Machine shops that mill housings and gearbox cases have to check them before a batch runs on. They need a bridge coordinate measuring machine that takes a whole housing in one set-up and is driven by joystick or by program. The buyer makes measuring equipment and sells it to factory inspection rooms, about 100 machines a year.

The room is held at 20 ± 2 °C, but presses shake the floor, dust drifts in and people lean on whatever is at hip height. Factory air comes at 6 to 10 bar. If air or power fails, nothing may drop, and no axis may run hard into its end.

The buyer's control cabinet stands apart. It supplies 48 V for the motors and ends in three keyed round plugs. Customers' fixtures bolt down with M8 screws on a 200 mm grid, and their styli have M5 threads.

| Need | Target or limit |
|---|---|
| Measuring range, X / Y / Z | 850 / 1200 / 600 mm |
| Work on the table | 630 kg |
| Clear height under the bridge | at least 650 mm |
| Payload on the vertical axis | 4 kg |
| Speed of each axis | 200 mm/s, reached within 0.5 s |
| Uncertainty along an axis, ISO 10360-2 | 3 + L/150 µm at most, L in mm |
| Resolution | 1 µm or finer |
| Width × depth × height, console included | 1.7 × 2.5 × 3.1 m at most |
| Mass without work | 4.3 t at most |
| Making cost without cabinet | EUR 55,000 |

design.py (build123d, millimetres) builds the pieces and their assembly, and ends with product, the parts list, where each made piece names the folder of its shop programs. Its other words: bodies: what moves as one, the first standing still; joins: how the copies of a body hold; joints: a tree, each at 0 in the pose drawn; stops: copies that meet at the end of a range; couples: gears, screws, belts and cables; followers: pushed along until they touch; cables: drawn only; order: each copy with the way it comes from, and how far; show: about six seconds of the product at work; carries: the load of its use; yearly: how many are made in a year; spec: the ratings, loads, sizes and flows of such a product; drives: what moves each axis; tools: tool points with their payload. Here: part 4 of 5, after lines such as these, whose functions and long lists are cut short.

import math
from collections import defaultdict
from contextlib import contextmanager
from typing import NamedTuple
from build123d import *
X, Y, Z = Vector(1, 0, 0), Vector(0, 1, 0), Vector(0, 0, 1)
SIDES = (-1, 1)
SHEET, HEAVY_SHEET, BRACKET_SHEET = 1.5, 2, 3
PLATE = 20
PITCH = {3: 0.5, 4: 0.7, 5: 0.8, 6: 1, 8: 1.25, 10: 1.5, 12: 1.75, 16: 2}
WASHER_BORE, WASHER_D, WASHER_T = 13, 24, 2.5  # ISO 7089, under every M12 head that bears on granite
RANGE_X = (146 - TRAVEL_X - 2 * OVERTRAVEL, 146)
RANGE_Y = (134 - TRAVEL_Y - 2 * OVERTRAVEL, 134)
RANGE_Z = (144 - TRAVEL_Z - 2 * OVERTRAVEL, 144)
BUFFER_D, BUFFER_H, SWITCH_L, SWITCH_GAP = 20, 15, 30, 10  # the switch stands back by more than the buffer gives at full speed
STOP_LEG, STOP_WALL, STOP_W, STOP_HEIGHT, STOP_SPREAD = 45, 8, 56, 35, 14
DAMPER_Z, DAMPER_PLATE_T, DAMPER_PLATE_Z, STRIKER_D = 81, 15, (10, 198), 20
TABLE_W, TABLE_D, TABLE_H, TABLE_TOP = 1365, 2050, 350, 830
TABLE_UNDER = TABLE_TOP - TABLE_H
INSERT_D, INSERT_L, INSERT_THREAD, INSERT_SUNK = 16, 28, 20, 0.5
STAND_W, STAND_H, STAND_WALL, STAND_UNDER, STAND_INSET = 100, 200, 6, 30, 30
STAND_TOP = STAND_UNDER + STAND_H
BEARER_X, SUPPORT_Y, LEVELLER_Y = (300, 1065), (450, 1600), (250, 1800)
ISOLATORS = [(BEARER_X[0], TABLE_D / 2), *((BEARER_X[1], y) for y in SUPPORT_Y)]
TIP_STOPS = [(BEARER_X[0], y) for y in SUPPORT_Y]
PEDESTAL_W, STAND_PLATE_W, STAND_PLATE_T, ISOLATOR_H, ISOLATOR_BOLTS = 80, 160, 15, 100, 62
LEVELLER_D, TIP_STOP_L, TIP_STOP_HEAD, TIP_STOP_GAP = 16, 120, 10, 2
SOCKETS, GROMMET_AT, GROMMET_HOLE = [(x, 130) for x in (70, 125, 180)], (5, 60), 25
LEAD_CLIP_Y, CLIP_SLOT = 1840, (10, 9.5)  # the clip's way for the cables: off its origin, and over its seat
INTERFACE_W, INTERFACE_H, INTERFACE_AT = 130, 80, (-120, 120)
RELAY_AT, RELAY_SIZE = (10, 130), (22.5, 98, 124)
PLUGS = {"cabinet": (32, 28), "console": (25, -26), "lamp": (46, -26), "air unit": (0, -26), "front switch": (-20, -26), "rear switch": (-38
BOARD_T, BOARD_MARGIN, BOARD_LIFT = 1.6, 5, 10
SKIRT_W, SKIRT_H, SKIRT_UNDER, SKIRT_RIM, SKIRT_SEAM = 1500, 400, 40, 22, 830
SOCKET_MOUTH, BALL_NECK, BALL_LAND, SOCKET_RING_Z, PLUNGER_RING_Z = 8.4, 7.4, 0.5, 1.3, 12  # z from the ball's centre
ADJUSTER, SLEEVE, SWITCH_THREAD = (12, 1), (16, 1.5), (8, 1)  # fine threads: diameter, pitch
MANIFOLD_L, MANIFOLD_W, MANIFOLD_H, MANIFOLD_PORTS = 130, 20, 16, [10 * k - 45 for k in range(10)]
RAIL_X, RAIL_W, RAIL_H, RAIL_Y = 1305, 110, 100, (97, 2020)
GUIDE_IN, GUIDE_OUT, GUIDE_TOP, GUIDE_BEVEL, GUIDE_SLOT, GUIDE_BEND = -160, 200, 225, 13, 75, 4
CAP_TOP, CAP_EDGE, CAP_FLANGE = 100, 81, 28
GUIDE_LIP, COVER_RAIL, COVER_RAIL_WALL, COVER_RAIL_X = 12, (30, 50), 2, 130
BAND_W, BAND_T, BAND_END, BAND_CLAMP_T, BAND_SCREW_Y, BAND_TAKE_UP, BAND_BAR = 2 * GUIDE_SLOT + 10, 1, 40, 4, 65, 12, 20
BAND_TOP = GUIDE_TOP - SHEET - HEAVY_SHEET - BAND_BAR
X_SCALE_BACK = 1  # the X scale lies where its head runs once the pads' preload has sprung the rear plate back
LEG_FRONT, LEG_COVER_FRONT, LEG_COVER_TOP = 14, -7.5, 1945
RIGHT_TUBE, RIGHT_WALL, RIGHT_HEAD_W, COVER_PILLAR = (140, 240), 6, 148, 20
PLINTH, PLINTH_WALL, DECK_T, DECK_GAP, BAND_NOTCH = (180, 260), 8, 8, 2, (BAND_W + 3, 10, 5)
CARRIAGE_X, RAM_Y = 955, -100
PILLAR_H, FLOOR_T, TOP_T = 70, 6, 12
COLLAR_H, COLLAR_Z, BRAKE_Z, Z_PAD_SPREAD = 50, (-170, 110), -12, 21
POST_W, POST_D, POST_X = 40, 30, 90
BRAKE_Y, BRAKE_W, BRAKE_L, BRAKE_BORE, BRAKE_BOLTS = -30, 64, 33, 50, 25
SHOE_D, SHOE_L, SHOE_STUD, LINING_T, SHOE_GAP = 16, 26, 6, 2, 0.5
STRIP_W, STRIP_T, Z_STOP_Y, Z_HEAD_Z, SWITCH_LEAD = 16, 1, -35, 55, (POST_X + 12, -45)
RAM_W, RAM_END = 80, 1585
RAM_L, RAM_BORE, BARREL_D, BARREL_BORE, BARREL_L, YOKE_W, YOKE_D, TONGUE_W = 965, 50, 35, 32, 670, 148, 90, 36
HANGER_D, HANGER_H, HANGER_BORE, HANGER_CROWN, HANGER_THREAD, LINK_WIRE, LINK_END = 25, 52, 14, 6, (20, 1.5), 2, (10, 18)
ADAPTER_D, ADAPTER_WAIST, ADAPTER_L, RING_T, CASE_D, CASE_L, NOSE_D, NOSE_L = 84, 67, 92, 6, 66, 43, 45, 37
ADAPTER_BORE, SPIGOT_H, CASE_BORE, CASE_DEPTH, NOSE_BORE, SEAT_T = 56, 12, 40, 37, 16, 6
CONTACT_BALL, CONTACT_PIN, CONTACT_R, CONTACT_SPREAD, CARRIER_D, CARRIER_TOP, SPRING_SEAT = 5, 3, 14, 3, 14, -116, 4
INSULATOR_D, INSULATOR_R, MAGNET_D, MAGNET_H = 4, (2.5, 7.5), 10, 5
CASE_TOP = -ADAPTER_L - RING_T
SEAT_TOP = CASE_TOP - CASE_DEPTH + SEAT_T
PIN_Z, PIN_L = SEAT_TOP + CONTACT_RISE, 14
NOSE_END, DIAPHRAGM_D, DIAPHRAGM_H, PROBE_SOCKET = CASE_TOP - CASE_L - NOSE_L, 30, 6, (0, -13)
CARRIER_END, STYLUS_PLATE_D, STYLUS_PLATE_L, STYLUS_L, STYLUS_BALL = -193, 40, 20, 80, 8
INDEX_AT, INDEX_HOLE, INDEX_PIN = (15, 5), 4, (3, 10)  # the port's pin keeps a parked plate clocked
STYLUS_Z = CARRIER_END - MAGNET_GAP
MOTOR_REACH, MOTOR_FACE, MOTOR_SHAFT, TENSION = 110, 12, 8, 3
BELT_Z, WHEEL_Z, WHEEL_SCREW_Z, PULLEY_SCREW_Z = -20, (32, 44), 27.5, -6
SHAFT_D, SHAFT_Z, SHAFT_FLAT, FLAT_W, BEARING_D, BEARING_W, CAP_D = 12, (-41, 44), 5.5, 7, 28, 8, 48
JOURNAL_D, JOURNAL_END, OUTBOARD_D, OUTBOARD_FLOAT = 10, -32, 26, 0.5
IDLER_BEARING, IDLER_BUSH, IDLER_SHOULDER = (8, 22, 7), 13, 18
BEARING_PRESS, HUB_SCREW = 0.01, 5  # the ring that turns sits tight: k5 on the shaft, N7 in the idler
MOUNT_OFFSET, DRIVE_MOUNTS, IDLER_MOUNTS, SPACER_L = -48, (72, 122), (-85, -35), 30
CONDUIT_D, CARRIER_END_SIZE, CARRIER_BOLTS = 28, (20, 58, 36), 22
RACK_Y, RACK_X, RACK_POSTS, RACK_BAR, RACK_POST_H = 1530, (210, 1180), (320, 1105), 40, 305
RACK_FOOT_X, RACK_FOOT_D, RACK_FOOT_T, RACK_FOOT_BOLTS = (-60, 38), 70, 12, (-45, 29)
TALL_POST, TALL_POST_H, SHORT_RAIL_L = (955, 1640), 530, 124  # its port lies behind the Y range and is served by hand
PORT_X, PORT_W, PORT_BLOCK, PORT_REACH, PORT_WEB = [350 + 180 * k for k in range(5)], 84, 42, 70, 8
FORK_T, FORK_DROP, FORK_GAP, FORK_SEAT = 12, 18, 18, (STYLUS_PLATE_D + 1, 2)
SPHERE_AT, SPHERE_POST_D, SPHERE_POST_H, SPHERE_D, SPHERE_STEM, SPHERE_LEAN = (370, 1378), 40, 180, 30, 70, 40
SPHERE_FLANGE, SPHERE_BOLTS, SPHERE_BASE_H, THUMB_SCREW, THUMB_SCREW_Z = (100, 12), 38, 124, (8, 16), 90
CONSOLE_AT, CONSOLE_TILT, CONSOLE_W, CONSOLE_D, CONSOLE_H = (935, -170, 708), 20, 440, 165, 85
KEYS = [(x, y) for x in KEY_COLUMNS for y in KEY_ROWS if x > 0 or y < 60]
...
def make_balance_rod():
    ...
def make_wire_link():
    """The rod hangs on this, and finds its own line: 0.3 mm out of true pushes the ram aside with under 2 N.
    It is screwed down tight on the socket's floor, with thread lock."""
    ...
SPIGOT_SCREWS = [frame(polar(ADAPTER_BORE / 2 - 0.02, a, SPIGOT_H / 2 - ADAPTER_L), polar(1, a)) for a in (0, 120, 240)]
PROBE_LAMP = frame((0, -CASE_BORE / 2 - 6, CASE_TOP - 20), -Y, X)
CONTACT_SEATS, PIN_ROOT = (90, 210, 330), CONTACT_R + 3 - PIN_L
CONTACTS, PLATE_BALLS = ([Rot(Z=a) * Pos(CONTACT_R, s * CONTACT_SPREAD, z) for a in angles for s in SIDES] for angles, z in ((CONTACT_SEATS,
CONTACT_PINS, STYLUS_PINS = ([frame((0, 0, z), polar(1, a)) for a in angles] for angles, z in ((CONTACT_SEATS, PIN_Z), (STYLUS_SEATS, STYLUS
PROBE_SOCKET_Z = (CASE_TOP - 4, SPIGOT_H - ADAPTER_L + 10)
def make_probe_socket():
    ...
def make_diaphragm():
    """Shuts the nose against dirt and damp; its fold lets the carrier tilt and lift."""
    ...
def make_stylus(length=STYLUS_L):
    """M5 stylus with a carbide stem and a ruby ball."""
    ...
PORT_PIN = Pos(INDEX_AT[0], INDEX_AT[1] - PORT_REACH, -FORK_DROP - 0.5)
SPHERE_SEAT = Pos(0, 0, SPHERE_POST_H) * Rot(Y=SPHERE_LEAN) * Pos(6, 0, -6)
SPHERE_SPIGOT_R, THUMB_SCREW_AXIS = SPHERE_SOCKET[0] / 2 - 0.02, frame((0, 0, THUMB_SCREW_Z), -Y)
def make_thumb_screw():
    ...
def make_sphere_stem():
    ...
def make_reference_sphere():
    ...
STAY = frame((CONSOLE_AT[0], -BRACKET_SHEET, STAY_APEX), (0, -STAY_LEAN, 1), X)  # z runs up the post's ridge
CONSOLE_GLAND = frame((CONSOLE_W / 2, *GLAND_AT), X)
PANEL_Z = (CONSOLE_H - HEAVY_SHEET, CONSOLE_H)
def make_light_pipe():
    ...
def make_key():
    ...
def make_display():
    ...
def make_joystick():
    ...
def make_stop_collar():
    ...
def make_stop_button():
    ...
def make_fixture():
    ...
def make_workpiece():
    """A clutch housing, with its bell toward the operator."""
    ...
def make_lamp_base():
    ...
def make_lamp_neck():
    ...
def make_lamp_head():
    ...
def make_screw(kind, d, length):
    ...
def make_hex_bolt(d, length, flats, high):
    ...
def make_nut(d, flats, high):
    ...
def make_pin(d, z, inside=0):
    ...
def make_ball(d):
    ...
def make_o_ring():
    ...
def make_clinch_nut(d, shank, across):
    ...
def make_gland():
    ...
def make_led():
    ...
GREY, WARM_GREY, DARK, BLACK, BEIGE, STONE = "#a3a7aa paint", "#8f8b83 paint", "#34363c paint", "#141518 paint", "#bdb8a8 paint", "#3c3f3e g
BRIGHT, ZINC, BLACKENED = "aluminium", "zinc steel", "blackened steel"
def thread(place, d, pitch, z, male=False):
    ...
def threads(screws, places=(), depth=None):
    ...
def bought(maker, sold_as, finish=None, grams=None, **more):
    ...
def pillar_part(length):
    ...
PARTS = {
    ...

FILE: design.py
    "Carrier end": bought(make_carrier_end, "end bracket with brass inserts for a 28 mm round cable carrier", "black plastic", 40, threads=threads(CARRIER_SCREWS, depth=16)),
    "Brake cylinder": bought(make_brake_cylinder, "air cylinder 50 x 4, spring extends with 780 N", BRIGHT, 250),
    "Brake piston": bought(make_brake_piston, "air cylinder 50 x 4, spring extends with 780 N", "steel", 160, threads=[thread(Pos(), 6, PITCH[6], (SHOE_BACK, SHOE_BACK + 12))]),
    "Brake lining": bought(lambda: make_pin(SHOE_D - 1, (-LINING_T, 0)), "moulded friction disc 15 x 2, coefficient 0.45", "#4a3b2c plastic", 1),
    "Balance barrel": bought(make_balance_barrel, "low-friction air cylinder 32 x 620", "stainless steel", 950, threads=[thread(Pos(), *SLEEVE, (0, PLATE), True)]),
    "Balance rod": bought(make_balance_rod, "low-friction air cylinder 32 x 620", "stainless steel", 200, threads=[thread(Pos(), 6, PITCH[6], (ROD_END - ROD_THREAD - 3, ROD_END), True)]),
    "Wire link": bought(make_wire_link, "wire rope 2 mm, 2 kN, with a swaged M6 socket and a swaged M6 stud", "stainless steel", 15, threads=[thread(Pos(), 6, PITCH[6], (ROD_END - ROD_THREAD, ROD_END)), thread(Pos(), 6, PITCH[6], (LINK_TOP, LINK_TOP + HANGER_CROWN + 8), True)]),
    "Hose-break valve": bought(make_hose_break_valve, "hose-break valve, cartridge M8 x 1 with push-in ends for 4 mm hose", "brass", 6, threads=[thread(Pos(), *SWITCH_THREAD, (0, PLATE), True)]),
    "Probe socket": bought(make_probe_socket, "keyed panel socket M8 x 1, four poles", "nickel", 6, threads=[thread(Pos(), *SWITCH_THREAD, (SPIGOT_H - ADAPTER_L, PROBE_SOCKET_Z[0]), True)]),
    "Diaphragm": bought(make_diaphragm, "folded diaphragm 30 x 14, NBR", "black rubber", 1, material="rubber NBR"),
    "Stylus": bought(make_stylus, "stylus M5, 80 to the middle of its 8 mm ruby ball", "steel", 35, threads=[thread(Pos(), 5, PITCH[5], (0, 7), True)]),
    "Short stylus": bought(lambda: make_stylus(50), "stylus M5, 50 to the middle of its 8 mm ruby ball", "steel", 22, threads=[thread(Pos(), 5, PITCH[5], (0, 7), True)]),
    "Sphere stem": bought(make_sphere_stem, "ceramic reference sphere 30 on an M6 stem", BLACKENED, 40, threads=[thread(Pos(), 6, PITCH[6], (0, -8), True)]),
    "Reference sphere": bought(make_reference_sphere, "ceramic reference sphere 30 on an M6 stem", "white ceramic", 55),
    "Thumb screw": bought(make_thumb_screw, "knurled thumb screw DIN 464 M8 x 16", BLACKENED, 55, threads=[thread(Pos(), THUMB_SCREW[0], PITCH[THUMB_SCREW[0]], (0, -THUMB_SCREW[1]), True)]),
    "Key": bought(make_key, "key switch 12 mm with orange cap", "#f2a444 plastic", 3),
    "Start key": bought(make_key, "key switch 12 mm with green cap", "#4f9a78 plastic", 3),
    "Step key": bought(make_key, "key switch 12 mm with white cap", "white plastic", 3),
    "Halt key": bought(make_key, "key switch 12 mm with red cap", "#b03a5c plastic", 3),
    "Light pipe": bought(make_light_pipe, "light pipe 3 x 8 with a head", "#6a3a4c plastic", 0.1),
    "Display": bought(make_display, "red LED display module 5 V, two lines, serial", "#d24a7c plastic", 45),
    "Joystick": bought(make_joystick, "two-axis Hall joystick 5 V with rubber boot", "black rubber", 140, threads=[thread(Pos(), 22, 1.5, (0, -16), True)]),
    "Stop collar": bought(make_stop_collar, "emergency stop button 22 mm, latching, two positive-opening contacts", "yellow plastic", 45, threads=[thread(Pos(), 22, 1.5, (0, -16), True)]),
    "Stop button": bought(make_stop_button, "emergency stop button 22 mm, latching, two positive-opening contacts", "#e0342c plastic", 15),
    "Panel nut": bought(lambda: make_nut(22, 27, 5), "panel nut M22 x 1.5", "black plastic", 3, threads=[thread(Pos(), 22, 1.5, (0, 5))]),
    "Fixture": bought(make_fixture, "the owner's fixture", BRIGHT, 5300, prop=True),
    "Workpiece": bought(make_workpiece, "the owner's aluminium casting", BRIGHT, 14000, prop=True),
    "Lamp base": bought(make_lamp_base, "gooseneck machine lamp 24 V 20 W", DARK, 1300),
    "Lamp neck": bought(make_lamp_neck, "gooseneck machine lamp 24 V 20 W", "#9c9c98 paint", 450),
    "Lamp head": bought(make_lamp_head, "gooseneck machine lamp 24 V 20 W", "#d9d6c8 plastic", 200),
    "Tip stop": bought(lambda: make_hex_bolt(LEVELLER_D, TIP_STOP_L, 24, TIP_STOP_HEAD), "ISO4017 M16x120"),
    "Nut M16": bought(lambda: make_nut(LEVELLER_D, 24, 14.8), "ISO4032 M16"),
    "Nut M6": bought(lambda: make_nut(6, 10, 5.2), "ISO4032 M6"),
    "Socket nut": bought(lambda: make_nut(20, 30, 10), "ISO4035 M20x1.5"),
    "Sleeve nut": bought(lambda: make_nut(16, 24, 8), "ISO4035 M16x1.5"),
    "Adjuster nut": bought(lambda: make_nut(12, 18, 6), "ISO4035 M12x1"),
    "Gland nut": bought(lambda: make_nut(12, 18, 6), "ISO4035 M12x1.5"),
    "Switch nut": bought(lambda: make_nut(8, 13, 4), "ISO4035 M8x1"),
    "Set screw M5": bought(lambda: make_pin(HUB_SCREW, (-8, 0)), "ISO4026 M5x8"),
    "Set screw M4": bought(lambda: make_pin(4, (-5, 0)), "ISO4026 M4x5"),
    "Set screw M3": bought(lambda: make_pin(3, (-6, 0)), "ISO4026 M3x6"),
    "Dowel 8": bought(lambda: make_pin(8, (0, 32)), "ISO2338 8x32"),
    "Dowel 6": bought(lambda: make_pin(6, (0, 24)), "ISO2338 6x24"),
    "Index pin": bought(lambda: make_pin(INDEX_PIN[0], (0, INDEX_PIN[1])), "ISO2338 3x10"),
    "Washer M12": bought(lambda: make_pin(WASHER_D, (0, WASHER_T), WASHER_BORE), "ISO7089 M12"),
    "O-ring": bought(make_o_ring, "ORING 7.5x1.5"),
    "Contact pin": bought(lambda: make_pin(CONTACT_PIN, (0, PIN_L)), "lapped tungsten carbide roller 3 x 14", "steel"),
    "Pin insulator": bought(lambda: make_pin(INSULATOR_D - 0.04, INSULATOR_R, CONTACT_PIN + 0.04), "alumina insulating sleeve 4 x 3 x 5", "white ceramic", 0.1),
    "Contact ball": bought(lambda: make_ball(CONTACT_BALL), "tungsten carbide ball 5, grade 10", "steel"),
    "Magnet": bought(lambda: make_pin(MAGNET_D, (0, MAGNET_H)), "MAGNET 10x5"),
    "Probe lamp": bought(make_led, "LED 5", "blue plastic"),
    "Gland": bought(make_gland, "GLAND M12"),
    "Clinch nut M5": bought(lambda: make_clinch_nut(5, 6.4, 8.7), "CLINCH M5"),
    "Clinch nut M4": bought(lambda: make_clinch_nut(4, 5.4, 7.9), "CLINCH M4"),
    "Standoff": bought(lambda: make_pin(4.2, (0, BOARD_LIFT), 3), "STANDOFF M3x10"),
    "Stud": bought(lambda: make_pin(4, (0, 10)), "STUD M4x10"),
    "Cover ring": bought(lambda: make_pin(10, (0, -LEG_COVER_FRONT - SHEET), 5.3), "spacer ring 5.3 x 10 x 6", "black plastic", 1),
    **{f"Pillar {length}": pillar_part(length) for length in (COVER_PILLAR, PILLAR_H)},
}


# ---------------------------------------------------------------- assembly: each copy with its place, its body, its joins and its step

PLACES, BODIES, JOINS, ORDER = defaultdict(list), defaultdict(list), [], []
BENCHES = [ORDER]


def toward(place, way):
    return (place * Pos(way)).position - place.position


def fit(name, body, places, way=Z, travel=60, together=None, **how):
    """Puts copies on a body. Each comes in from way, as seen from its own place, and their names are given back."""
    names, steps = [], defaultdict(list)
    for place in places if isinstance(places, list) else [places]:
        PLACES[name].append(place)
        names.append(f"{name}-{len(PLACES[name])}")
        steps[tuple(round(v, 4) + 0 for v in toward(place, way))].append(names[-1])
    BODIES[body] += names
    if together:
        BENCHES[-1][-1]["put"] += names
    else:
        BENCHES[-1] += [{"put": put, **(how or {"from": source, "travel": travel})} for source, put in steps.items()]
    return names


def join(how, pieces, host):
    JOINS.extend([piece, host[0], how] for piece in pieces)
    return pieces


def screw(screws, body, *datums, travel=None):
    name = f"{screws.kind} M{screws.d}x{screws.length}"
    PARTS.setdefault(name, bought(lambda: make_screw(*screws[:3]), f"{'ISO4762' if screws.kind == CAP else 'ISO7380'} M{screws.d}x{screws.length}"))
    return fit(name, body, seats(screws, *datums), Z, travel or screws.length + 12)


def screw_on_washers(screws, body, datum, travel):
    fit("Washer M12", body, seats(screws, datum, below=WASHER_T), Z, travel)
    screw(screws, body, datum, travel=screws.length + travel)


@contextmanager
def aside(group, way=Z, travel=100, path=None):
    """What is fitted in this block is built on the bench first, and then goes in as one."""
    BENCHES.append([])
    yield
    steps = BENCHES.pop()
    BENCHES[-1] += [{"group": group, "steps": steps}, {"put": [f"@{group}"], **({"path": path} if path else {"from": way, "travel": travel})}]


def fit_pillars(screws, length, body, datum):
    fit(f"Pillar {length}", body, seats(pillar_studs(screws, length), datum), Z, 10)


def fit_pads(pads, body, datum, stack=None):
    """Of two pads that face each other, the one in reach stays backed off by 2 mm until the stone is between them."""
    for seat, pad, sprung in pads:
        place = datum * seat
        ball, outside = place * Pos(0, 0, pad.ball), place * Pos(0, 0, pad.seat + PLATE)
        if sprung:
            with aside(f"cartridge {len(PLACES['Spring sleeve']) + 1}", toward(place, Z), 40):
                fit("Spring sleeve", body, ball)
                fit(f"{(stack or pad).name} disc springs", body, ball, -Z, 25)
                with aside(f"plunger {len(PLACES['Spring sleeve'])}", toward(place, -Z), 25):
                    fit("Pad plunger", body, ball)
                    fit("O-ring", body, ball * Pos(0, 0, PLUNGER_RING_Z), in_place="opened")
        else:
            fit("Pad adjuster", body, ball, Z, 40)
        fit("Sleeve nut" if sprung else "Adjuster nut", body, outside, Z, 12)
        with aside(f"pad {len(PLACES['Hose nipple']) + 1}", toward(place, -Z), 15):
            housing = fit(f"{pad.name} pad", body, place)
            join("glue", fit(f"{pad.name} graphite", body, place, -Z, 10), housing)
            fit("O-ring", body, ball * Pos(0, 0, SOCKET_RING_Z), in_place="opened")
            fit("Hose nipple", body, place * frame((pad.d / 2, 0, pad.port), X, Y), Z, 8)


def fit_limit_switch(body, place):
    fit("Limit switch", body, place, Z, 30)
    fit("Switch nut", body, place, Z, 16)


def fit_end_stop(body, buffer, switch):
    """A rubber buffer, and a limit switch with its locknut, on a face that looks along z at the slide."""
    fit("Buffer", body, buffer, Z, 10)
    fit_limit_switch(body, switch)


def fit_damper(damper, body, place):
    fit(f"{damper.name} damper", body, place, Z, 30)
    fit(f"{damper.name} damper rod", f"{damper.name.lower()} damper {len(PLACES[f'{damper.name} damper'])}", place, together=True)


def fit_stop_bracket(body, place):
    fit("Stop bracket", body, place * Rot(Z=180))
    screw(STOP_SCREWS, body, place)
    fit_limit_switch(body, place * SWITCH_SEAT)


def fit_bearings(number, inner, outer, places, way):
    rings = []
    for place in places:
        rings.append(fit(f"Outer ring {number}", outer, place, way, 25) + fit(f"Inner ring {number}", inner, place, together=True))
    return [ring[0] for ring in rings], [ring[1] for ring in rings]


def fit_drive(axis, body, plate, motor, path, mounted=lambda screws: screws):
    """Motor, reducer and return pulley of one axis. The set screws bear on flats and go in with thread lock."""
    place, shaft, rotor = DRIVE[axis], f"{axis} shaft", f"{axis} rotor"
    motor_at = place * motor_place(motor)
    with aside(f"{axis} drive", path=path):
        host = fit(plate, body, place)
        join("press", fit("Dowel 6", body, [place * dowel * Pos(0, 0, -12) for dowel in BRACKET_DOWELS], -Z, 20), host)
        inner = fit_bearings(6001, shaft, body, [place * Pos(0, 0, PLATE - BEARING_W)], Z)[1]  # a push fit, H7, between shoulder and cap
        fit("Bearing cap", body, place)
        screw(CAP_SCREWS, body, place)
        spindle = fit("Drive shaft", shaft, place, -Z)
        for name, side, z in (("Drive pulley", -Z, PULLEY_SCREW_Z), ("Reducer wheel", Z, WHEEL_SCREW_Z)):
            fit(name, shaft, place, side, 40)
            fit("Set screw M5", shaft, place * frame((-SHAFT_FLAT - 8, 0, z), -X), Z, 12)
        join("press", inner + fit_bearings(6000, shaft, body, [place * Pos(0, 0, JOURNAL_END - BEARING_W)], -Z)[1], spindle)
        fit(f"{motor.name} motor", body, motor_at, -Z)
        fit(f"{motor.name} rotor", rotor, motor_at, together=True)
        screw(motor_screws(motor), body, motor_at)
        pinion = motor_at * Pos(0, 0, -MOTOR_FACE)
        fit("Motor pinion", rotor, pinion, Z, 30)
        fit("Set screw M3", rotor, pinion * frame((0.5 - MOTOR_SHAFT / 2 - 6, 0, WHEEL_SCREW_Z), -X), Z, 10)
        fit("Reducer belt", body, place * Rot(Z=motor.angle) * Pos(0, 0, sum(WHEEL_Z) / 2), in_place="wound")
    screw(mounted(DRIVE_SCREWS), body, place)
    place = IDLER[axis]
    fit("Idler plate", body, place, -Z)
    screw(mounted(IDLER_SCREWS), body, place)
    fit("Idler bush", body, place, -Z)
    with aside(f"{axis} idler", toward(place, -Z), 30):
        wheel = fit("Idler", f"{axis} idler", place)
        join("press", fit_bearings(608, body, f"{axis} idler", [place * Pos(0, 0, -IDLER_BUSH - k * IDLER_BEARING[2]) for k in (1, 2)], -Z)[0], wheel)
    screw(AXLE_SCREW, body, place)


def fit_belt(axis, body):
    fit(f"{axis.upper()} belt", body, DRIVE[axis] * Pos(0, 0, BELT_Z), in_place="wound")
    fit_screwed("Bearing bracket", BRACKET_SCREWS, body, DRIVE[axis], way=-Z, travel=50)


def fit_spacers(axis, body):
    fit("Spacer", body, [place * Pos(u, MOUNT_OFFSET, PLATE) for place, mounts in ((DRIVE[axis], DRIVE_MOUNTS), (IDLER[axis], IDLER_MOUNTS)) for u in mounts], -Z, 20)


def fit_belt_clamp(body, place, way=Z, travel=15):
    fit("Belt clamp", body, place, way, travel)
    screw(CLAMP_SCREWS, body, place)


def fit_screwed(name, screws, body, *places, way=Z, travel=60):
    names = fit(name, body, list(places), way, travel)
    screw(screws, body, *places)
    return names


def fit_stand():
    with aside("stand"):
        front = fit("Stand end beam", "base", Pos(SKIRT_W / 2, STAND_INSET + STAND_W / 2, STAND_UNDER))
        sides = fit("Stand side beam", "base", [Pos(x, TABLE_D / 2, STAND_UNDER) for x in (STAND_INSET + STAND_W / 2, SKIRT_W - STAND_INSET - STAND_W / 2)])
        bearers = fit("Stand bearer", "base", [Pos(x, TABLE_D / 2, STAND_UNDER) for x in BEARER_X])
        rear = fit("Stand end beam", "base", Pos(SKIRT_W / 2, TABLE_D - STAND_INSET - STAND_W / 2, STAND_UNDER), Y)
        for end in (front, rear):
            join("weld", sides + bearers, end)
        for x, bearer in zip(BEARER_X, bearers):
            join("weld", fit("Stand plate", "base", [Pos(x, y, STAND_UNDER) for y in LEVELLER_Y], -Z), [bearer])
        for x, y in ISOLATORS + TIP_STOPS:
            post = join("weld", fit("Pedestal", "base", Pos(x, y, STAND_TOP)), [bearers[BEARER_X.index(x)]])
            join("weld", fit("Stand plate", "base", Pos(x, y, TABLE_UNDER - ISOLATOR_H)), post)
        for (name, (length, places)), hosts in zip(SKIRTS.items(), (front, rear, sides, sides)):
            for place, host in zip(places, hosts):
                join("weld", fit("Skirt bracket", "base", [place * Pos(p[0], 0, 0) for p in skirt_screws(name).points], -Y), [host])
        fit("Levelling foot", "base", [Pos(x, y, 0) for x in BEARER_X for y in LEVELLER_Y], -Z, 270)
        fit("Nut M16", "base", [Pos(x, y, STAND_TOP) for x in BEARER_X for y in LEVELLER_Y])
    fit_screwed("Isolator", ISOLATOR_SCREWS, "base", *(Pos(x, y, TABLE_UNDER - ISOLATOR_H) for x, y in ISOLATORS))
    fit("Nut M16", "base", [Pos(x, y, TABLE_UNDER - ISOLATOR_H) for x, y in TIP_STOPS])
    fit("Tip stop", "base", [Pos(x, y, TABLE_UNDER - TIP_STOP_GAP - TIP_STOP_HEAD) for x, y in TIP_STOPS], Z, 125)
    fit_screwed("Air receiver", RECEIVER_SCREWS, "base", RECEIVER)
    fit_screwed("Cable clip", CLIP_SCREW, "base", LEAD_CLIP)
    plate = fit_screwed("Service plate", SERVICE_SCREWS, "base", SERVICE)
    join("press", fit("Standoff", "base", [seat * Pos(0, 0, -BOARD_T - BOARD_LIFT) for seat in seats(INTERFACE_SCREWS, SERVICE * INTERFACE)], -Z, 15), plate)
    join("snap", fit("Grommet", "base", SERVICE * GROMMET, -Z, 15), plate)
    fit_screwed("Air unit", AIR_UNIT_SCREWS, "base", SERVICE, way=Y)
    fit_screwed("Interface board", INTERFACE_SCREWS, "base", SERVICE * INTERFACE, travel=20)
    fit_screwed("Safety relay", UNIT_SCREWS, "base", SERVICE * RELAY, travel=20)
    fit("Socket", "base", [SERVICE * frame((x, BRACKET_SHEET, z), Y) for x, z in SOCKETS], Z, 30)
    fit("Socket nut", "base", [SERVICE * frame((x, 0, z), -Y) for x, z in SOCKETS], Z, 30)
    for name, (length, places) in SKIRTS.items():
        if name == "Front skirt":
            with aside("front skirt", -Y):
                panel = fit(name, "base", places)
                join("press", fit("Clinch nut M5", "base", [seat * Rot(X=180) for seat in seats(HOOK_SCREWS, HOOK, below=HOOK_SCREWS.grip)], Z, 30), panel)
        else:
            fit(name, "base", places, -Y)
        screw(skirt_screws(name), "base", *places)


def fit_table():
    with aside("table", Z, 200):
        table = fit("Table", "base", TABLE)
        join("glue", fit("Table insert", "base", [TABLE * Pos(x, y, -INSERT_SUNK) for x, y in INSERTS], Z, 35), table)
        fit("Guide rail", "base", GUIDE)
        screw_on_washers(RAIL_SCREWS, "base", GUIDE, 80)
    for k in range(len(ISOLATORS)):
        join("rests", table, [f"Isolator-{k + 1}"])
    bar = join("glue", fit("Scale bar", "base", GUIDE), table)
    join("glue", fit("Y scale", "base", FOOT * Pos(0, sum(RANGE_Y) / 2, 0) * Y_HEAD), bar)
    fit_screwed("Cover sill", SILL_SCREWS, "base", GUIDE)
    for switch in Y_SWITCHES:
        fit_stop_bracket("base", switch)
    fit_screwed("Drive ledge", LEDGE_SCREWS, "base", *LEDGES, way=Y)
    fit_screwed("Cap angle", CAP_ANGLE_SCREWS, "base", *CAP_ANGLES, way=X)
    fit_drive("y", "base", "Y drive plate", BIG_MOTOR, [X * 40], lambda screws: screws._replace(**ON_LEDGE))
    fit_belt("y", "base")

def fit_bridge():
    with aside("foot", Z, 200):
        foot = fit("Right foot", "bridge", FOOT)
        fit_pads(FOOT_PADS, "bridge", FOOT)
        join("press", fit("Dowel 8", "bridge", [FOOT * Pos(p) * Pos(0, 0, -16) for p in SOLE_DOWELS]), foot)
        fit_screwed("Manifold", MANIFOLD_SCREWS, "bridge", FOOT * FOOT_MANIFOLD)
        fit_screwed("Reading head", HEAD_SCREWS, "bridge", FOOT * Y_HEAD, way=Y)
    fit_screwed("Keeper", KEEPER_SCREWS, "bridge", *(FOOT * place for place in KEEPERS), way=X)
    fit_screwed("Drive arm", ARM_SCREWS, "bridge", FOOT, travel=200)
    fit_belt_clamp("bridge", FOOT * Y_CLAMP)
    fit_screwed("Carrier hanger", HANGER_SCREWS, "bridge", FOOT, way=X)
    fit_screwed("Carrier end", HANGER_CARRIER_SCREWS, "bridge", FOOT * Y_CARRIER_END)
    for side, datum, bracket, dowels in (("Right", FOOT, TRAY_BRACKETS[1], RIGHT_BEAM_DOWELS), ("Left", LEFT, TRAY_BRACKETS[0], LEFT_BEAM_DOWELS)):
        with aside(f"{side.lower()} leg"):
            under = fit(f"{side} sole", "bridge", datum)
            if side == "Right":
                plinth = join("weld", fit("Leg plinth", "bridge", FOOT), under)
                join("weld", fit("Striker", "bridge", FOOT * frame((0, -PLINTH[1] / 2, DAMPER_Z), -Y)), plinth)
                under = join("weld", fit("Leg deck", "bridge", FOOT), plinth)
            leg = join("weld", fit(f"{side} leg", "bridge", datum), under)
            head = join("weld", fit(f"{side} leg head", "bridge", datum), leg)
            join("weld", fit("Tray bracket", "bridge", BEAM * bracket, X), leg)
            join("press", fit("Dowel 8", "bridge", [dowel * Pos(0, 0, -16) for dowel in dowels]), head)
            if side == "Left":
                fit_pads(LEFT_PADS, "bridge", LEFT)
    screw(SOLE_SCREWS, "bridge", FOOT)
    for plate, damper in zip(DAMPER_PLATES, Y_DAMPERS):
        fit_screwed("Damper plate", DAMPER_SCREWS, "base", plate)
        fit_damper(Y_DAMPER, "base", damper)
        fit("Socket nut", "base", plate * frame((0, 0, RAIL_H + DAMPER_Z), -Y, X), Z, 200)
    with aside("beam"):
        beam = fit("Beam", "bridge", BEAM)
        join("glue", fit("X scale", "bridge", CARRIAGE * Pos(sum(RANGE_X) / 2, X_SCALE_BACK, 0) * X_HEAD), beam)
    for screws in (LEFT_BEAM_SCREWS, RIGHT_BEAM_SCREWS):
        screw_on_washers(screws, "bridge", BEAM, 20)
    for stop, damper in zip(X_STOPS, X_DAMPERS):
        fit_stop_bracket("bridge", stop)
        fit_damper(X_DAMPER, "bridge", damper)
        fit("Adjuster nut", "bridge", stop * BUFFER_SEAT * frame((0, 0, -STOP_WALL), -Z), Z, 45)
    fit_screwed("Junction box", UNIT_SCREWS, "bridge", FOOT * LEG_BOX)
    fit_spacers("x", "bridge")
    fit_drive("x", "bridge", "Drive plate", SMALL_MOTOR, [Y * 40])


def fit_carriage():
    with aside("carriage", Z, 420):
        fit("Front plate", "carriage", CARRIAGE)
        fit_pads(RAM_BACK_PADS + FRONT_PADS, "carriage", CARRIAGE)
        fit_screwed("Reading head", HEAD_SCREWS, "carriage", CARRIAGE * Z_HEAD, way=Y)
        with aside("saddle", Y):
            saddle = fit("Saddle", "carriage", CARRIAGE)
            fit_pads(SADDLE_PADS, "carriage", CARRIAGE)
            join("press", fit("Dowel 6", "carriage", [CARRIAGE * place * Pos(0, 0, -12) for place in SADDLE_DOWELS], Z, 20), saddle)
        screw(SADDLE_SCREWS[0], "carriage", CARRIAGE)
        for k, (place, hose) in enumerate(zip(COLLARS, (Z, -Z))):
            with aside(f"collar {k + 1}", -Y):
                fit("Guide collar", "carriage", CARRIAGE * place)
                fit_pads(collar_pads(hose), "carriage", CARRIAGE * place)
        fit_end_stop("carriage", *(CARRIAGE * Pos(s * COLLAR_MID, RAM_Y + Z_STOP_Y, COLLAR_TOP) for s in SIDES))
        with aside("brake", -Y):
            collar_at = CARRIAGE * BRAKE_COLLAR
            fit("Brake collar", "carriage", collar_at)
            fit_screwed("Manifold", MANIFOLD_SCREWS, "carriage", *(collar_at * place for place in COLLAR_MANIFOLDS))
            for side, place in zip(("left", "right"), BRAKES):
                fit("Brake cylinder", "carriage", collar_at * place)
                fit("Brake piston", "carriage", collar_at * place, together=True)
                screw(BRAKE_SCREWS, "carriage", collar_at * place)
                with aside(f"{side} shoe", toward(place, -Z), 35):
                    shoe = fit("Brake shoe", "carriage", collar_at * place * Pos(0, 0, SHOE_BACK))
                    join("glue", fit("Brake lining", "carriage", collar_at * place * Pos(0, 0, SHOE_BACK - SHOE_L), -Z, 5), shoe)
        screw(COLLAR_SCREWS, "carriage", *(CARRIAGE * place for place in (*COLLARS, BRAKE_COLLAR)))
        with aside("rear plate", Y):
            fit("Rear plate", "carriage", CARRIAGE)
            fit("Spacer", "carriage", [CARRIAGE * X_CARRIER_END * Pos(0, s * CARRIER_BOLTS, -SPACER_L) for s in SIDES], Z, 20)
            fit_screwed("Carrier end", SPACED_CARRIER_SCREWS, "carriage", CARRIAGE * X_CARRIER_END)
            fit_pads(REAR_PADS[:2], "carriage", CARRIAGE)
            fit_pads(REAR_PADS[2:], "carriage", CARRIAGE, stack=SMALL)  # the light stack: the ram's overhang already presses the lower front pad
        screw(SADDLE_SCREWS[1], "carriage", CARRIAGE)
        fit_screwed("Manifold", MANIFOLD_SCREWS, "carriage", CARRIAGE * SADDLE_MANIFOLD)
        for name, place in (("Brake valve", BRAKE_VALVE), ("Regulator", REGULATOR), ("Junction box", SADDLE_BOX)):
            fit_screwed(name, UNIT_SCREWS, "carriage", CARRIAGE * place)
        fit("Tower post", "carriage", [CARRIAGE * Pos(s * POST_X, 0, 0) for s in SIDES])
        screw(POST_SCREWS, "carriage", CARRIAGE, travel=37)
        fit_screwed("Cable clip", CLIP_SCREW, "carriage", CARRIAGE * RAM_CLIP)
        fit_pillars(HOOD_SCREWS, PILLAR_H, "carriage", CARRIAGE)
    fit("Reading head", "carriage", CARRIAGE * X_HEAD, Z, 80)
    screw(HEAD_SCREWS, "carriage", CARRIAGE * X_HEAD, travel=260)
    fit_belt("x", "bridge")
    fit_screwed("Belt angle", ANGLE_SCREWS, "carriage", CARRIAGE * X_ANGLE, way=Y)
    fit_belt_clamp("carriage", CARRIAGE * X_ANGLE * ANGLE_CLAMP)
    fit_spacers("z", "carriage")
    fit_drive("z", "carriage", "Drive plate", SMALL_MOTOR, [X * 15, Y * 30, Z * 40, Y * 270])


def fit_stylus(stylus, body, place):
    plate = fit("Stylus plate", body, place)
    join("glue", fit("Contact ball", body, [place * ball for ball in PLATE_BALLS], Z, 10), plate)
    fit(stylus, body, place * Pos(0, 0, -STYLUS_PLATE_L), -Z, 10)
    return plate


def fit_probe():
    fit("Probe adapter", "ram", RAM, -Z)
    screw(ADAPTER_SCREWS, "ram", RAM, travel=110)
    with aside("probe", -Z, 30):
        case = fit("Probe case", "ram", RAM)
        seat = join("glue", fit("Probe seat", "ram", RAM), case)
        join("glue", fit("Contact ball", "ram", [RAM * place for place in CONTACTS], Z, 40), seat)
        join("glue", fit("Probe lamp", "ram", RAM * PROBE_LAMP * Pos(0, 0, -1), -Z, 12), case)
        with aside("stylus carrier", Z, 100):
            carrier = fit("Stylus carrier", "ram", RAM)
            for place in CONTACT_PINS:
                sleeve = join("glue", fit("Pin insulator", "ram", RAM * place, Z, 10), carrier)
                join("glue", fit("Contact pin", "ram", RAM * place * Pos(0, 0, PIN_ROOT), Z, 10), sleeve)
            magnet = join("glue", fit("Magnet", "ram", RAM * Pos(0, 0, CARRIER_END), -Z, 10), carrier)
        fit("Probe spring", "ram", RAM * Pos(0, 0, CARRIER_TOP))
        fit_screwed("Probe ring", CASE_SCREWS, "ram", RAM)
        fit("Probe socket", "ram", RAM * Pos(*PROBE_SOCKET, 0), Z, 30)
        diaphragm = fit("Diaphragm", "ram", RAM * Pos(0, 0, NOSE_END), -Z, 30)
        for host in (case, carrier):
            join("glue", diaphragm, host)
        join("glue", fit("Contact pin", "ram", [RAM * place * Pos(0, 0, PIN_ROOT) for place in STYLUS_PINS], Z, 10), carrier)
    fit("Set screw M4", "ram", [RAM * place * Pos(0, 0, 5) for place in SPIGOT_SCREWS], Z, 14)
    with aside("stylus", -Z, 20):
        join("magnet", fit_stylus("Stylus", "ram", RAM * Pos(0, 0, STYLUS_Z)), magnet)


def fit_ram():
    """The ram goes in with air on the pads and on the brake."""
    middle = -sum(RANGE_Z) / 2
    with aside("ram", Z, 560):
        ram = fit("Ram", "ram", RAM)
        join("glue", fit("Z scale", "ram", CARRIAGE * Pos(0, 0, middle) * Z_HEAD), ram)
        join("glue", fit("Brake strip", "ram", [CARRIAGE * frame((s * RAM_W / 2, RAM_Y + BRAKE_Y, BRAKE_Z + middle), s * X, Z) for s in SIDES]), ram)
        with aside("counterbalance", Z, BARREL_L + 10):
            fit("Balance barrel", "ram", RAM * Pos(0, 0, RAM_L))
            fit("Balance rod", "carriage", CARRIAGE * Pos(0, RAM_Y, 0), together=True)
            fit("Yoke", "ram", RAM, Z, 220)
            fit("Hose-break valve", "ram", RAM * Pos(*HOSE_HOLE, RAM_L), Z, 25)
        screw(YOKE_SCREWS, "ram", RAM)
    fit_screwed("Belt angle", TONGUE_SCREWS, "ram", RAM * Z_ANGLE, way=-Y)
    fit_belt("z", "carriage")
    fit_belt_clamp("ram", RAM * Z_ANGLE * ANGLE_CLAMP * Rot(Z=90))
    fit("Wire link", "carriage", CARRIAGE * Pos(0, RAM_Y, 0), Z, 15)
    fit_screwed("Tower top", TOP_SCREWS, "carriage", CARRIAGE, travel=80)
    fit("Wire hanger", "carriage", CARRIAGE * Pos(0, RAM_Y, TOP_TOP), Z, 80)
    fit("Nut M6", "carriage", CARRIAGE * Pos(0, RAM_Y, TOP_TOP + HANGER_H))
    fit_end_stop("carriage", *(CARRIAGE * frame((s * COLLAR_MID, RAM_Y + Z_STOP_Y, TOP_UNDER), -Z) for s in SIDES))
    fit_screwed("Tower floor", FLOOR_SCREWS, "carriage", CARRIAGE, way=-Z)
    fit_probe()


def fit_guide_cover(name, side):
    cover = fit(name, "base", GUIDE)
    join("weld", fit("Cover rail", "base", GUIDE * Pos(side * COVER_RAIL_X, 0, GUIDE_TOP - SHEET), -Z), cover)


def fit_covers():
    with aside("hood", Z, 960):
        hood = fit("Hood", "carriage", CARRIAGE)
        join("press", fit("Clinch nut M4", "carriage", [seat * Rot(X=180) for seat in seats(SHELL_HOOD_SCREWS, CARRIAGE, below=2 * SHEET)], Z, 5), hood)
    screw(HOOD_SCREWS, "carriage", CARRIAGE)
    fit_screwed("Front shell", FRONT_SHELL_SCREWS, "carriage", CARRIAGE, way=-Y, travel=200)
    screw(SHELL_FOOT_SCREWS, "carriage", CARRIAGE)
    fit_screwed("Rear shell", REAR_SHELL_SCREWS, "carriage", CARRIAGE, way=Y, travel=200)
    screw(SHELL_HOOD_SCREWS, "carriage", CARRIAGE)
    fit_pillars(TOWER_CAP_SCREWS, PILLAR_H, "carriage", CARRIAGE)
    fit_screwed("Tower cap", TOWER_CAP_SCREWS, "carriage", CARRIAGE, travel=120)

    fit("Dust band", "base", GUIDE, in_place="threaded")
    with aside("inner cover", -Y, TABLE_D + 10):
        fit_guide_cover("Inner guide cover", -1)
    screw(INNER_WALL_SCREWS, "base", GUIDE)
    for name, place, way, angle in (("Front end cap", GUIDE, -Y, CAP_ANGLES[0]), ("Rear end cap", GUIDE * Pos(0, TABLE_D, 0), Y, CAP_ANGLES[1])):
        with aside(name.lower(), way, 120):
            cap = fit(name, "base", place)
            nuts = [seat * Rot(X=180) for screws in END_CAP_NUTS for seat in seats(screws, GUIDE, below=SHEET + HEAVY_SHEET)]
            join("press", fit("Clinch nut M4", "base", [nut for nut in nuts if abs(nut.position.Y - place.position.Y) < CAP_TOP], Z, 10), cap)
        screw(END_CAP_SCREWS, "base", angle)
    fit("Band bar", "base", [GUIDE * Pos(0, p[1], BAND_TOP) for p in BAND_SCREWS.points[:2]], X, 200)
    fit("Band clamp", "base", [GUIDE * Pos(0, p[1], BAND_TOP - BAND_T) for p in BAND_SCREWS.points[:2]], X, 200)
    screw(BAND_SCREWS, "base", GUIDE)
    with aside("outer cover", X, 160):
        fit_guide_cover("Outer guide cover", 1)
        fit_screwed("Carrier end", CARRIER_SCREWS, "base", GUIDE * Y_CARRIER_START)
    for screws in END_CAP_NUTS:
        screw(screws, "base", GUIDE)

    for screws, datum in ((LEFT_COVER_SCREWS, LEFT), (LEFT_PANEL_SCREWS, LEFT), (RIGHT_COVER_SCREW, FOOT), (RIGHT_PANEL_SCREWS, FOOT)):
        fit_pillars(screws, COVER_PILLAR, "bridge", datum)
    fit("Cover ring", "bridge", seats(RIGHT_BEAM_COVER_SCREW, FOOT, below=RIGHT_BEAM_COVER_SCREW.grip), Z, 10)
    fit_screwed("Left leg cover", LEFT_COVER_SCREWS, "bridge", LEFT, way=-X, travel=180)
    fit_screwed("Left leg panel", LEFT_PANEL_SCREWS, "bridge", LEFT, way=X, travel=40)
    fit_screwed("Right leg cover", RIGHT_COVER_SCREW, "bridge", FOOT, way=X, travel=200)
    screw(RIGHT_BEAM_COVER_SCREW, "bridge", FOOT)
    fit_screwed("Right leg panel", RIGHT_PANEL_SCREWS, "bridge", FOOT, way=-X, travel=30)
    with aside("tray", path=[-Z * 70, Y * 320]):
        fit("Beam tray", "bridge", BEAM)
        fit_screwed("Carrier end", TRAY_CARRIER_SCREWS, "bridge", BEAM * X_CARRIER_START)
    screw(TRAY_SCREWS, "bridge", BEAM, travel=110)
    screw(TRAY_END_SCREWS, "bridge", *(BEAM * bracket for bracket in TRAY_BRACKETS))


def fit_rack():
    for k, (foot, post) in enumerate(zip(RACK_FEET, ("Rack post", "Rack post", "Tall post"))):
        with aside(f"rack post {k + 1}", Y, 100):
            fit("Rack foot", "base", TABLE * foot)
            fit_screwed(post, POST_FOOT_SCREWS, "base", TABLE * foot)
        screw(RACK_FOOT_SCREWS, "base", TABLE * foot)
    rail, short = TABLE * Pos(0, RACK_Y, RACK_FOOT_T + RACK_POST_H), TABLE * Pos(*TALL_POST, RACK_FOOT_T + TALL_POST_H)
    fit("Rack rail", "base", rail)
    fit("Short rail", "base", short)
    screw(RAIL_POST_SCREW, "base", short, *(rail * Pos(x, 0, 0) for x in RACK_POSTS))
    places = [*(rail * Pos(x, 0, RACK_BAR) for x in PORT_X), short * Pos(0, 0, RACK_BAR)]
    ports = fit_screwed("Stylus port", PORT_SCREWS, "base", *places, way=-Y)
    for place, port in zip(places, ports):
        join("press", fit("Index pin", "base", place * PORT_PIN * Pos(0, 0, -INDEX_PIN[1]), Z, 15), [port])
    for k in (0, 3):
        place = places[k] * Pos(0, -PORT_REACH, -FORK_DROP)
        with aside(f"spare stylus {k + 1}", path=[Z * 3, -Y * 60]):
            join("rests", fit_stylus("Short stylus", "base", place), [ports[k]])
    base = TABLE * Pos(*SPHERE_AT, 0)
    post = base * Rot(Z=-25)
    fit_screwed("Sphere base", SPHERE_SCREWS, "base", base)
    fit("Sphere post", "base", post)
    fit("Thumb screw", "base", base * THUMB_SCREW_AXIS * Pos(0, 0, SPHERE_SPIGOT_R + THUMB_SCREW[1]), Z, 20)
    fit("Sphere stem", "base", post * SPHERE_SEAT, Z, 20)
    fit("Reference sphere", "base", post * SPHERE_SEAT, together=True)


def fit_console():
    with aside("console stand", path=[Z * (HOOK_LIP + 3), -Y * 60]):
        post = fit("Console post", "base", STAY)
        join("weld", fit("Console hook", "base", HOOK, Y), post)
        join("weld", fit("Console tray", "base", CONSOLE), post)
    screw(HOOK_SCREWS, "base", HOOK)
    with aside("console case", toward(CONSOLE, Z)):
        fit("Console case", "base", CONSOLE)
        fit("Gland", "base", CONSOLE * CONSOLE_GLAND, Z, 12)
        fit("Gland nut", "base", CONSOLE * CONSOLE_GLAND * Pos(0, 0, -SHEET) * Rot(X=180), Z, 12)
    top, field, board_top = (CONSOLE * Pos(0, 0, z) for z in (CONSOLE_H, PANEL_Z[0], PANEL_Z[0] - BOARD_LIFT))
    with aside("console panel", toward(CONSOLE, Z), 100):
        panel = fit("Console panel", "base", CONSOLE)
        plate = join("weld", fit("Key plate", "base", CONSOLE, -Z), panel)
        join("press", fit("Stud", "base", [top * Pos(p[0], p[1], 0) * Rot(X=180) for p in CONSOLE_SCREWS.points], -Z, 15), panel)
        join("press", fit("Standoff", "base", [field * Pos(p[0], p[1] + CONSOLE_D / 2, 0) * Rot(X=180) for p in KEYBOARD_SCREWS.points], -Z, 15), plate)
        join("glue", fit("Light pipe", "base", [field * Pos(*at, 0) for at in KEY_LAMPS], Z, 15), plate)
        with aside("keyboard", toward(CONSOLE, -Z), 25):
            board = fit("Console board", "base", CONSOLE * KEYBOARD)
            for at in KEYS:
                join("solder", fit(COLOURED_KEYS.get(at, "Key"), "base", board_top * Pos(*at, 0), Z, 15), board)
            join("solder", fit("Display", "base", board_top * Pos(*DISPLAY_AT, 0), Z, 15), board)
        screw(KEYBOARD_SCREWS, "base", CONSOLE * KEYBOARD)
        fit("Joystick", "base", [top * Pos(*at, 0) for at in JOYSTICKS])
        fit("Stop collar", "base", top * Pos(*STOP_AT, 0))
        fit("Stop button", "base", top * Pos(*STOP_AT, 0), together=True)
        fit("Panel nut", "base", [top * Pos(*at, -HEAVY_SHEET) * Rot(X=180) for at in (*JOYSTICKS, STOP_AT)])
        fit("Console pillar", "base", [CONSOLE * Pos(p[0], p[1], 0) for p in CONSOLE_SCREWS.points], -Z, 15)
    screw(CONSOLE_SCREWS, "base", CONSOLE)


def fit_owners_things():
    fixture = fit_screwed("Fixture", FIXTURE_SCREWS, "base", TABLE * Pos(*FIXTURE_AT, 0))
    join("rests", fit("Workpiece", "base", TABLE * Pos(*FIXTURE_AT, BELL_Z)), fixture)
    lamp = TABLE * Pos(*LAMP_AT, 0)
    join("rests", fit("Lamp base", "base", lamp), ["Table-1"])
    fit("Lamp neck", "base", lamp, together=True)
    fit("Lamp head", "base", lamp, together=True)


for stage in (fit_stand, fit_table, fit_rack, fit_bridge, fit_carriage, fit_ram, fit_covers, fit_console, fit_owners_things):
    stage()


# The control cabinet stands apart. It feeds three keyed sockets on the service plate:
#   Socket 1, servo amplifiers, 48 V: Y motor 14 A peak, X and Z motors 10 A peak each; one cable a motor, 2 x 1.5 mm2 and a shielded pair for its tachometer.
#     When the drive contactor drops, its break contacts put each motor on a resistor, which brakes the bridge with 170 N at full speed.
#   Socket 2, counters and probe interface, 5 V 1 A, with 24 V 0.3 A for switches and valve: one trunk to the junction box on the right leg (Y head, both
#     X switches), and on to the box on the carriage (X and Z heads, both Z switches, the counterbalance's pressure switch, probe contacts, probe lamp on
#     a 10 mA source, brake valve). The probe's lead ends in a keyed plug inside the adapter.
#   Socket 3, control supply, 24 V 2 A: interface board. From there go the Y switches, the air unit's valve and pressure switch, the lamp, the console
#     and the safety relay.
#   Stop circuit: each of the safety relay's two channels runs through one contact of the mushroom button and one of the board's relay K1. The coil of K1
#     hangs on one chain: the amplifiers' ready contacts and the processor's watchdog, the counterbalance's pressure switch, the four X and Z switches,
#     the two Y switches and the air unit's pressure switch. The safety relay's first contact holds the drive contactor; its second feeds the brake valve,
#     by way of the Z amplifier's brake output. So whatever takes the torque off Z closes the ram's brake. Nothing starts again until the cabinet's reset
#     key is pressed and let go, with the contactor's mirror contact closed. A hold-to-run key bridges the limit switches alone, to drive off them.
#     No mains voltage reaches the machine.
#   Air, 6 to 10 bar: air unit (5 bar, switch at 4.5), receiver, foot manifold (Y pads), saddle manifold (X pads, brake valve, regulator for the
#     counterbalance: 2.5 bar for the ram with its probe, 3 bar with the payload), and the two manifolds of the Z pads. The pads float until all has stopped.
#     A hose-break valve in the yoke keeps the counterbalance's air if its hose comes off.

CABLES = []
POWER, SIGNAL, AIR = "orange rubber", "grey rubber", "blue plastic"
MACHINE = Pos()


def on(body, datum, *points):
    """Corners of a cable's way on one body; a fourth number is the radius of that bend."""
    return [(body, (datum * Pos(p[:3])).position, p[3] if len(p) > 3 else 0) for p in points]


def cable(d, finish, *runs):
    way = [corner for run in runs for corner in run]
    legs = [(b[1] - a[1]).normalized() for a, b in zip(way, way[1:])]
    through = [(way[0][0], way[0][1], legs[0])]
    for (body, at, radius), before, after in zip(way[1:], legs, legs[1:]):
        reach = (radius or 3.2 * d) * math.tan(math.radians(before.get_angle(after)) / 2)
        through += [(body, at - before * reach, before), (body, at + after * reach, after)]
    through.append((way[-1][0], way[-1][1], legs[-1]))
    CABLES.append({"d": d, "finish": finish, "through": [b for a, b in zip([None, *through], through) if not a or (b[1] - a[1]).length > 0.5]})


def loop(fixed, start, moving, end, bend, across, up):
    """A rolling loop: from the fixed carrier end out to the bend and back to the moving one. across and up place a cable in the carrier."""
    (a, b), way = (place * Pos(0, 0, CARRIER_END_SIZE[2] / 2) for place in (start, end)), toward(start, X)
    a, b = a.position + Z.cross(way) * across + Z * up, b.position + Z.cross(way) * across - Z * up
    radius, out = (b.Z - a.Z) / 2, min(a.dot(way), b.dot(way)) - bend
    return [(fixed, a + way * 30, 0), (fixed, a + way * (out - a.dot(way)), radius), (moving, b + way * (out - b.dot(way)), radius), (moving, b + way * 30, 0)]


def y_loop(across=0, up=0):
    return loop("base", GUIDE * Y_CARRIER_START, "bridge", FOOT * Y_CARRIER_END, 190, across, up)


def x_loop(across=0, up=0):
    return loop("bridge", BEAM * X_CARRIER_START, "carriage", CARRIAGE * X_CARRIER_END, 150, across, up)


def nipple(place, pad, lead=14):
    tip = pad.d / 2 + 9
    return [tuple((place * Pos(x, 0, pad.port)).position) for x in (tip + lead, tip)]


def port(manifold, k, lead=20):
    return [tuple((manifold * Pos(MANIFOLD_PORTS[k], 0, MANIFOLD_H + 3 + z)).position) for z in (0, lead)]


def from_socket(k, *points):
    x, z = SOCKETS[k]
    return on("base", SERVICE, (x, -25, z), (x, -70, z)) + on("base", MACHINE, *points)


def to_board(plug, z):
    """Toward the interface board at the height z, and square into a plug."""
    x, y = PLUGS[plug]
    over = (SERVICE * INTERFACE * Pos(x, y, 85)).position
    return on("base", MACHINE, *[(over.X, over.Y, z)] * (abs(z - over.Z) > 1)) + on("base", SERVICE * INTERFACE, (x, y, 85), (x, y, BOARD_T))


def into_trough(y, across, up):
    return on("base", GUIDE, (146 - across, y, -470), (166 - across, y, 19.5 - TABLE_H + up))

def up_the_leg(k, across, up, top):
    """Under the cover's rail, round the dust band's edge at the height of the deck, and up the leg's back, to which it is tied."""
    x, y = 171 - across, 136 + 11 * k
    return on("bridge", FOOT, (x, -20 + 2 * up, HANGER_Z - up), (x, -20 + 2 * up, 40 - up), (x, y, 40 - up), (108, y, 40 - up), (108, y, DECK_Z), (47, y, DECK_Z), (47, y, 200), (66, y, 330), (66, y, top))


def up_the_carriage(x, across, up, top):
    return on("carriage", CARRIAGE, (x, 231 + across, -228 - up), (x, 231 + across, top))


def round_the_plate(side, z, *points):
    return on("carriage", CARRIAGE, (side * 132, 40, z), (side * 132, -51, z), (side * 98, -51, z), *points)


def through_the_clip(k, plug):
    """Toward the left through the clamp on the stand, up, and into a plug of the interface board."""
    grip, socket = (LEAD_CLIP * Pos(CLIP_SLOT[0] + 3.2 * k, 0, CLIP_SLOT[1])).position, (SERVICE * INTERFACE * Pos(*PLUGS[plug], BOARD_T)).position
    return on("base", MACHINE, (1300, grip.Y, grip.Z), (socket.X, grip.Y, grip.Z), (socket.X, grip.Y, socket.Z), tuple(socket))


TRAY_Z, SWITCH_TAIL, DECK_Z = TRAY_FLOOR + CARRIER_END_SIZE[2] / 2, SWITCH_GAP + SWITCH_L - BUFFER_H, DECK_UNDER + DECK_T / 2

# Carriers, motors and the signal trunk
cable(CONDUIT_D, "black plastic", y_loop())
cable(CONDUIT_D, "black plastic", x_loop())
cable(7, POWER, from_socket(0, (1170, 1875, 410), (1427, 1875, 410), (1427, 1875, 550), (1427, 1990, 550), (1427, 1990, 607)))
cable(7, POWER, from_socket(0, (1170, 1780, 360)), into_trough(1780, 5, 5), y_loop(5, 5), up_the_leg(2, 5, 5, 790), on("bridge", FOOT, (-48, 158, 790)))
cable(7, POWER, from_socket(0, (1170, 1760, 360)), into_trough(1760, -5, 5), y_loop(-5, 5), up_the_leg(0, -5, 5, 684.5), on("bridge", BEAM, (1170, 270, TRAY_Z + 5), (1050, 236, TRAY_Z + 5)), x_loop(5, 5), up_the_carriage(80, 5, 5, 95), on("carriage", CARRIAGE, (80, 95, 95), (80, 95, 176)))
cable(8, SIGNAL, from_socket(1, (1225, 1800, 360)), into_trough(1800, 5, -5), y_loop(5, -5), up_the_leg(1, 5, -5, 735), on("bridge", FOOT, (72, 95, 735), (46, 95, 735)))
cable(8, SIGNAL, on("bridge", FOOT, (15, 110, 735), (15, 148, 735), (15, 148, 674.5)), on("bridge", BEAM, (1170, 282, TRAY_Z - 5), (1050, 236, TRAY_Z - 5)), x_loop(5, -5), up_the_carriage(98, 5, -5, -20), on("carriage", CARRIAGE, (150, 236, 20), (150, 236, 58), (150, 143, 58)))
cable(7, SIGNAL, from_socket(2, (1280, 1875, 440)), to_board("cabinet", 440))

# Heads, limit switches, brake valve and probe
cable(4, SIGNAL, on("bridge", FOOT, (-118, 25, -53), (-118, 60, -53), (-101, 146, -53), (-101, 146, DECK_Z), (-66, 146, DECK_Z), (-66, 146, 650), (-30, 136, 650), (-30, 136, 735), (-30, 100, 735), (4, 100, 735)))
cable(4, SIGNAL, on("carriage", CARRIAGE, (25, 152, -307), (46, 152, -307), (46, 152, -100), (110, 152, -100), (110, 152, 11), (110, 95, 11), (110, 95, 56), (140, 85, 56), (140, 113, 56)))
cable(4, SIGNAL, on("carriage", CARRIAGE, (69, -70, 55), (98, -70, 55), (98, -70, 80)), round_the_plate(1, 80)[::-1], on("carriage", CARRIAGE, (145, 70, 62), (145, 113, 62)))
cable(4, SIGNAL, on("carriage", CARRIAGE, (67, -135, COLLAR_TOP - SWITCH_TAIL), (67, -135, 68), (100, -135, 68), (100, -90, 85)), round_the_plate(1, 85)[::-1], on("carriage", CARRIAGE, (150, 70, 56), (150, 113, 56)))
cable(4, SIGNAL, on("carriage", CARRIAGE, (67, -135, TOP_UNDER + SWITCH_TAIL), (67, -135, 845), (102, -45, 845), (102, -45, 700), (108, -51, 200), (108, -51, 101), (132, -51, 101), (132, 40, 101), (155, 70, 62), (155, 113, 62)))
cable(4, SIGNAL, on("carriage", CARRIAGE, (-163, 21, 90), (-163, 170, 90), (112, 170, 90), (112, 128, 90), (112, 128, 60), (129, 128, 60)))
cable(4, SIGNAL, on("carriage", CARRIAGE, (176, 25, 70), (176, 60, 70), (166, 90, 56), (166, 113, 56)))
FRONT_WAY = ((1153, 60, 865), (1376, 60, 865), (1376, 60, 505), (1376, 1720, 505), (1400, 1720, 505), (1400, 1720, 420), (960, 1720, 420))
REAR_WAY = ((1153, 2041, 838), (1345, 2041, 838), (1376, 2030, 838), (1376, 2030, 515), (1376, 1850, 515), (1400, 1850, 515), (1400, 1850, 420))
for stop, plug, way in zip(Y_SWITCHES, ("front switch", "rear switch"), (FRONT_WAY, REAR_WAY)):
    tail = (stop * Pos(-SWITCH_TAIL, STOP_SPREAD, STOP_HEIGHT)).position
    cable(4, SIGNAL, on("base", MACHINE, tuple(tail), (way[0][0], tail.Y, tail.Z), *way), to_board(plug, 420))
for stop, way in zip(X_STOPS, (((130, 285, -269), (130, 285, -340), (1218, 285, -340), (1218, 285, -275), (1270, 285, -275), (1270, 222, -275)), ((1204, 208, -280), (1270, 232, -280)))):
    tail = (BEAM.inverse() * stop * Pos(-SWITCH_TAIL, STOP_SPREAD, STOP_HEIGHT)).position
    cable(4, SIGNAL, on("bridge", BEAM, tuple(tail), (way[0][0], tail.Y, tail.Z), *way, (1309, *way[-1][1:])))


def to_the_ram(x, y, *points):
    """Up the right post, through the clip, round a hanging loop and down through the yoke."""
    rise = on("carriage", CARRIAGE, (x, -56, 105), (x, -56, 170), (x, -32.5, 220), (x, -32.5, 520), (x, -62, 520), (x, -62, 370, 12 + (y < 0) * 12))
    return rise + on("ram", RAM, (x, y, 725, 12 + (y < 0) * 12), (x, y, RAM_L + PLATE + 12), (YOKE_WAY, y, RAM_L + PLATE + 12), *points)


cable(4, SIGNAL, on("carriage", CARRIAGE, (160, 113, 56), (160, 70, 56), (132, 40, 90), (132, -51, 90), (97, -56, 90))[:-1], on("carriage", CARRIAGE, (97, -56, 90)), to_the_ram(97, LEAD_HOLE[1], (*LEAD_HOLE, 275), (0, 0, 250), (0, 0, -20), (*PROBE_SOCKET, -50), (*PROBE_SOCKET, PROBE_SOCKET_Z[1] - 7))[1:])
BALLS = [tuple(ball.position) for ball in CONTACTS]
for first, second in ((BALLS[1], BALLS[2]), (BALLS[5], BALLS[0])):  # the three seats lie in series
    middle = (Vector(first) + Vector(second)) / 2
    cable(0.8, SIGNAL, on("ram", RAM, first, tuple(polar(16, math.degrees(math.atan2(middle.Y, middle.X)), SEAT_TOP + 1.5)), second))
for s, ball in zip(SIDES, BALLS[3:5]):
    seat_pole, lamp_pole = ((s * 2, PROBE_SOCKET[1] + k * 2, PROBE_SOCKET_Z[0]) for k in (1, -1))
    cable(0.8, SIGNAL, on("ram", RAM, seat_pole, (s * 3, -14, SEAT_TOP + 1.5), ball))
    cable(0.8, SIGNAL, on("ram", RAM, lamp_pole, (s * 2, -15, CASE_TOP - 20), (s * 1.3, -21, CASE_TOP - 20)))

# Console, lamp and air unit
cable(6, "#b5ae9c rubber", on("base", CONSOLE, (*CONSOLE_PLUG, KEYBOARD.position.Z), (*CONSOLE_PLUG, GLAND_AT[1], 18), (280, *GLAND_AT, 35)), on("base", MACHINE, (1240, -60, 600, 200), (1370, -15, 470, 60), (1440, 25, 460, 50), (1530, 70, 455, 40), (1550, 130, 220, 300), (1525, 220, 12, 40), (1300, 400, 12, 100), (1300, 1833, 12)), through_the_clip(-1, "console"))
cable(5, "white rubber", on("base", MACHINE, (1110, 183, 868), (1115, 150, 868), (1128, 60, 838, 100), (1136, -4, 838), (1136, -4, 700, 100), (1240, -9, 460), (1240, 60, 460), (1390, 200, STAND_TOP + 3, 40), (1390, 1827, STAND_TOP + 3)), through_the_clip(1, "lamp"))
cable(4, SIGNAL, on("base", SERVICE, (5, 35, 100), (5, 35, 65), (5, -92, 65)), to_board("air unit", STAND_TOP + 65))
cable(7, SIGNAL, on("base", SERVICE, (RELAY_AT[0] - RELAY_SIZE[0] / 2, -55, INTERFACE_AT[1])), on("base", SERVICE * INTERFACE, (*PLUGS["safety relay"], 48), (*PLUGS["safety relay"], BOARD_T)))
for at, pin in zip(JOYSTICKS, JOYSTICK_PLUGS):
    cable(3, SIGNAL, on("base", CONSOLE, (*at, 40), (*at, 20), (*pin, 20), (*pin, KEYBOARD.position.Z)))
for k, angle in enumerate((290, 240, 120, 70)):  # in and out of the mushroom button's two contacts
    at, pin = tuple(Vector(STOP_AT) + polar(7.5, angle))[:2], (STOP_PLUG[0], STOP_PLUG[1] + 3.5 * (k - 1.5))
    cable(1.6, "red plastic", on("base", CONSOLE, (*at, 35), (*at, 20), (*pin, 20), (*pin, KEYBOARD.position.Z)))

# Air
cable(8, AIR, on("base", SERVICE, (-50, 32, 90), (-50, 32, 40), (5, 40, 40, 20), (5, 30, 56, 20), (5, -120, 56), (45, -220, 58), (45, -480, 58), (-35, -620, 58), (-35, -750, 58)))
cable(8, AIR, on("base", RECEIVER, (55, 100, 58), (200, 100, 58), (200, 715, 130)), into_trough(1740, -5, -5), y_loop(-5, -5), on("bridge", FOOT, (176, -35, HANGER_Z + 5), (176, -35, 20), (176, -190, 58), (65, -190, 58)))
cable(8, AIR, on("bridge", FOOT, (-65, -190, 58), (-108, -190, 58), (-108, 158, 50), (-108, 158, DECK_Z), (-47, 158, DECK_Z), (-47, 158, 200), (-66, 158, 330), (-60, 158, 684.5)), on("bridge", BEAM, (1170, 288, TRAY_Z + 5), (1050, 226, TRAY_Z + 5)), x_loop(-5, 5), up_the_carriage(95, -5, 5, 51), on("carriage", CARRIAGE, (95, 145, 51), (65, 145, 51)))
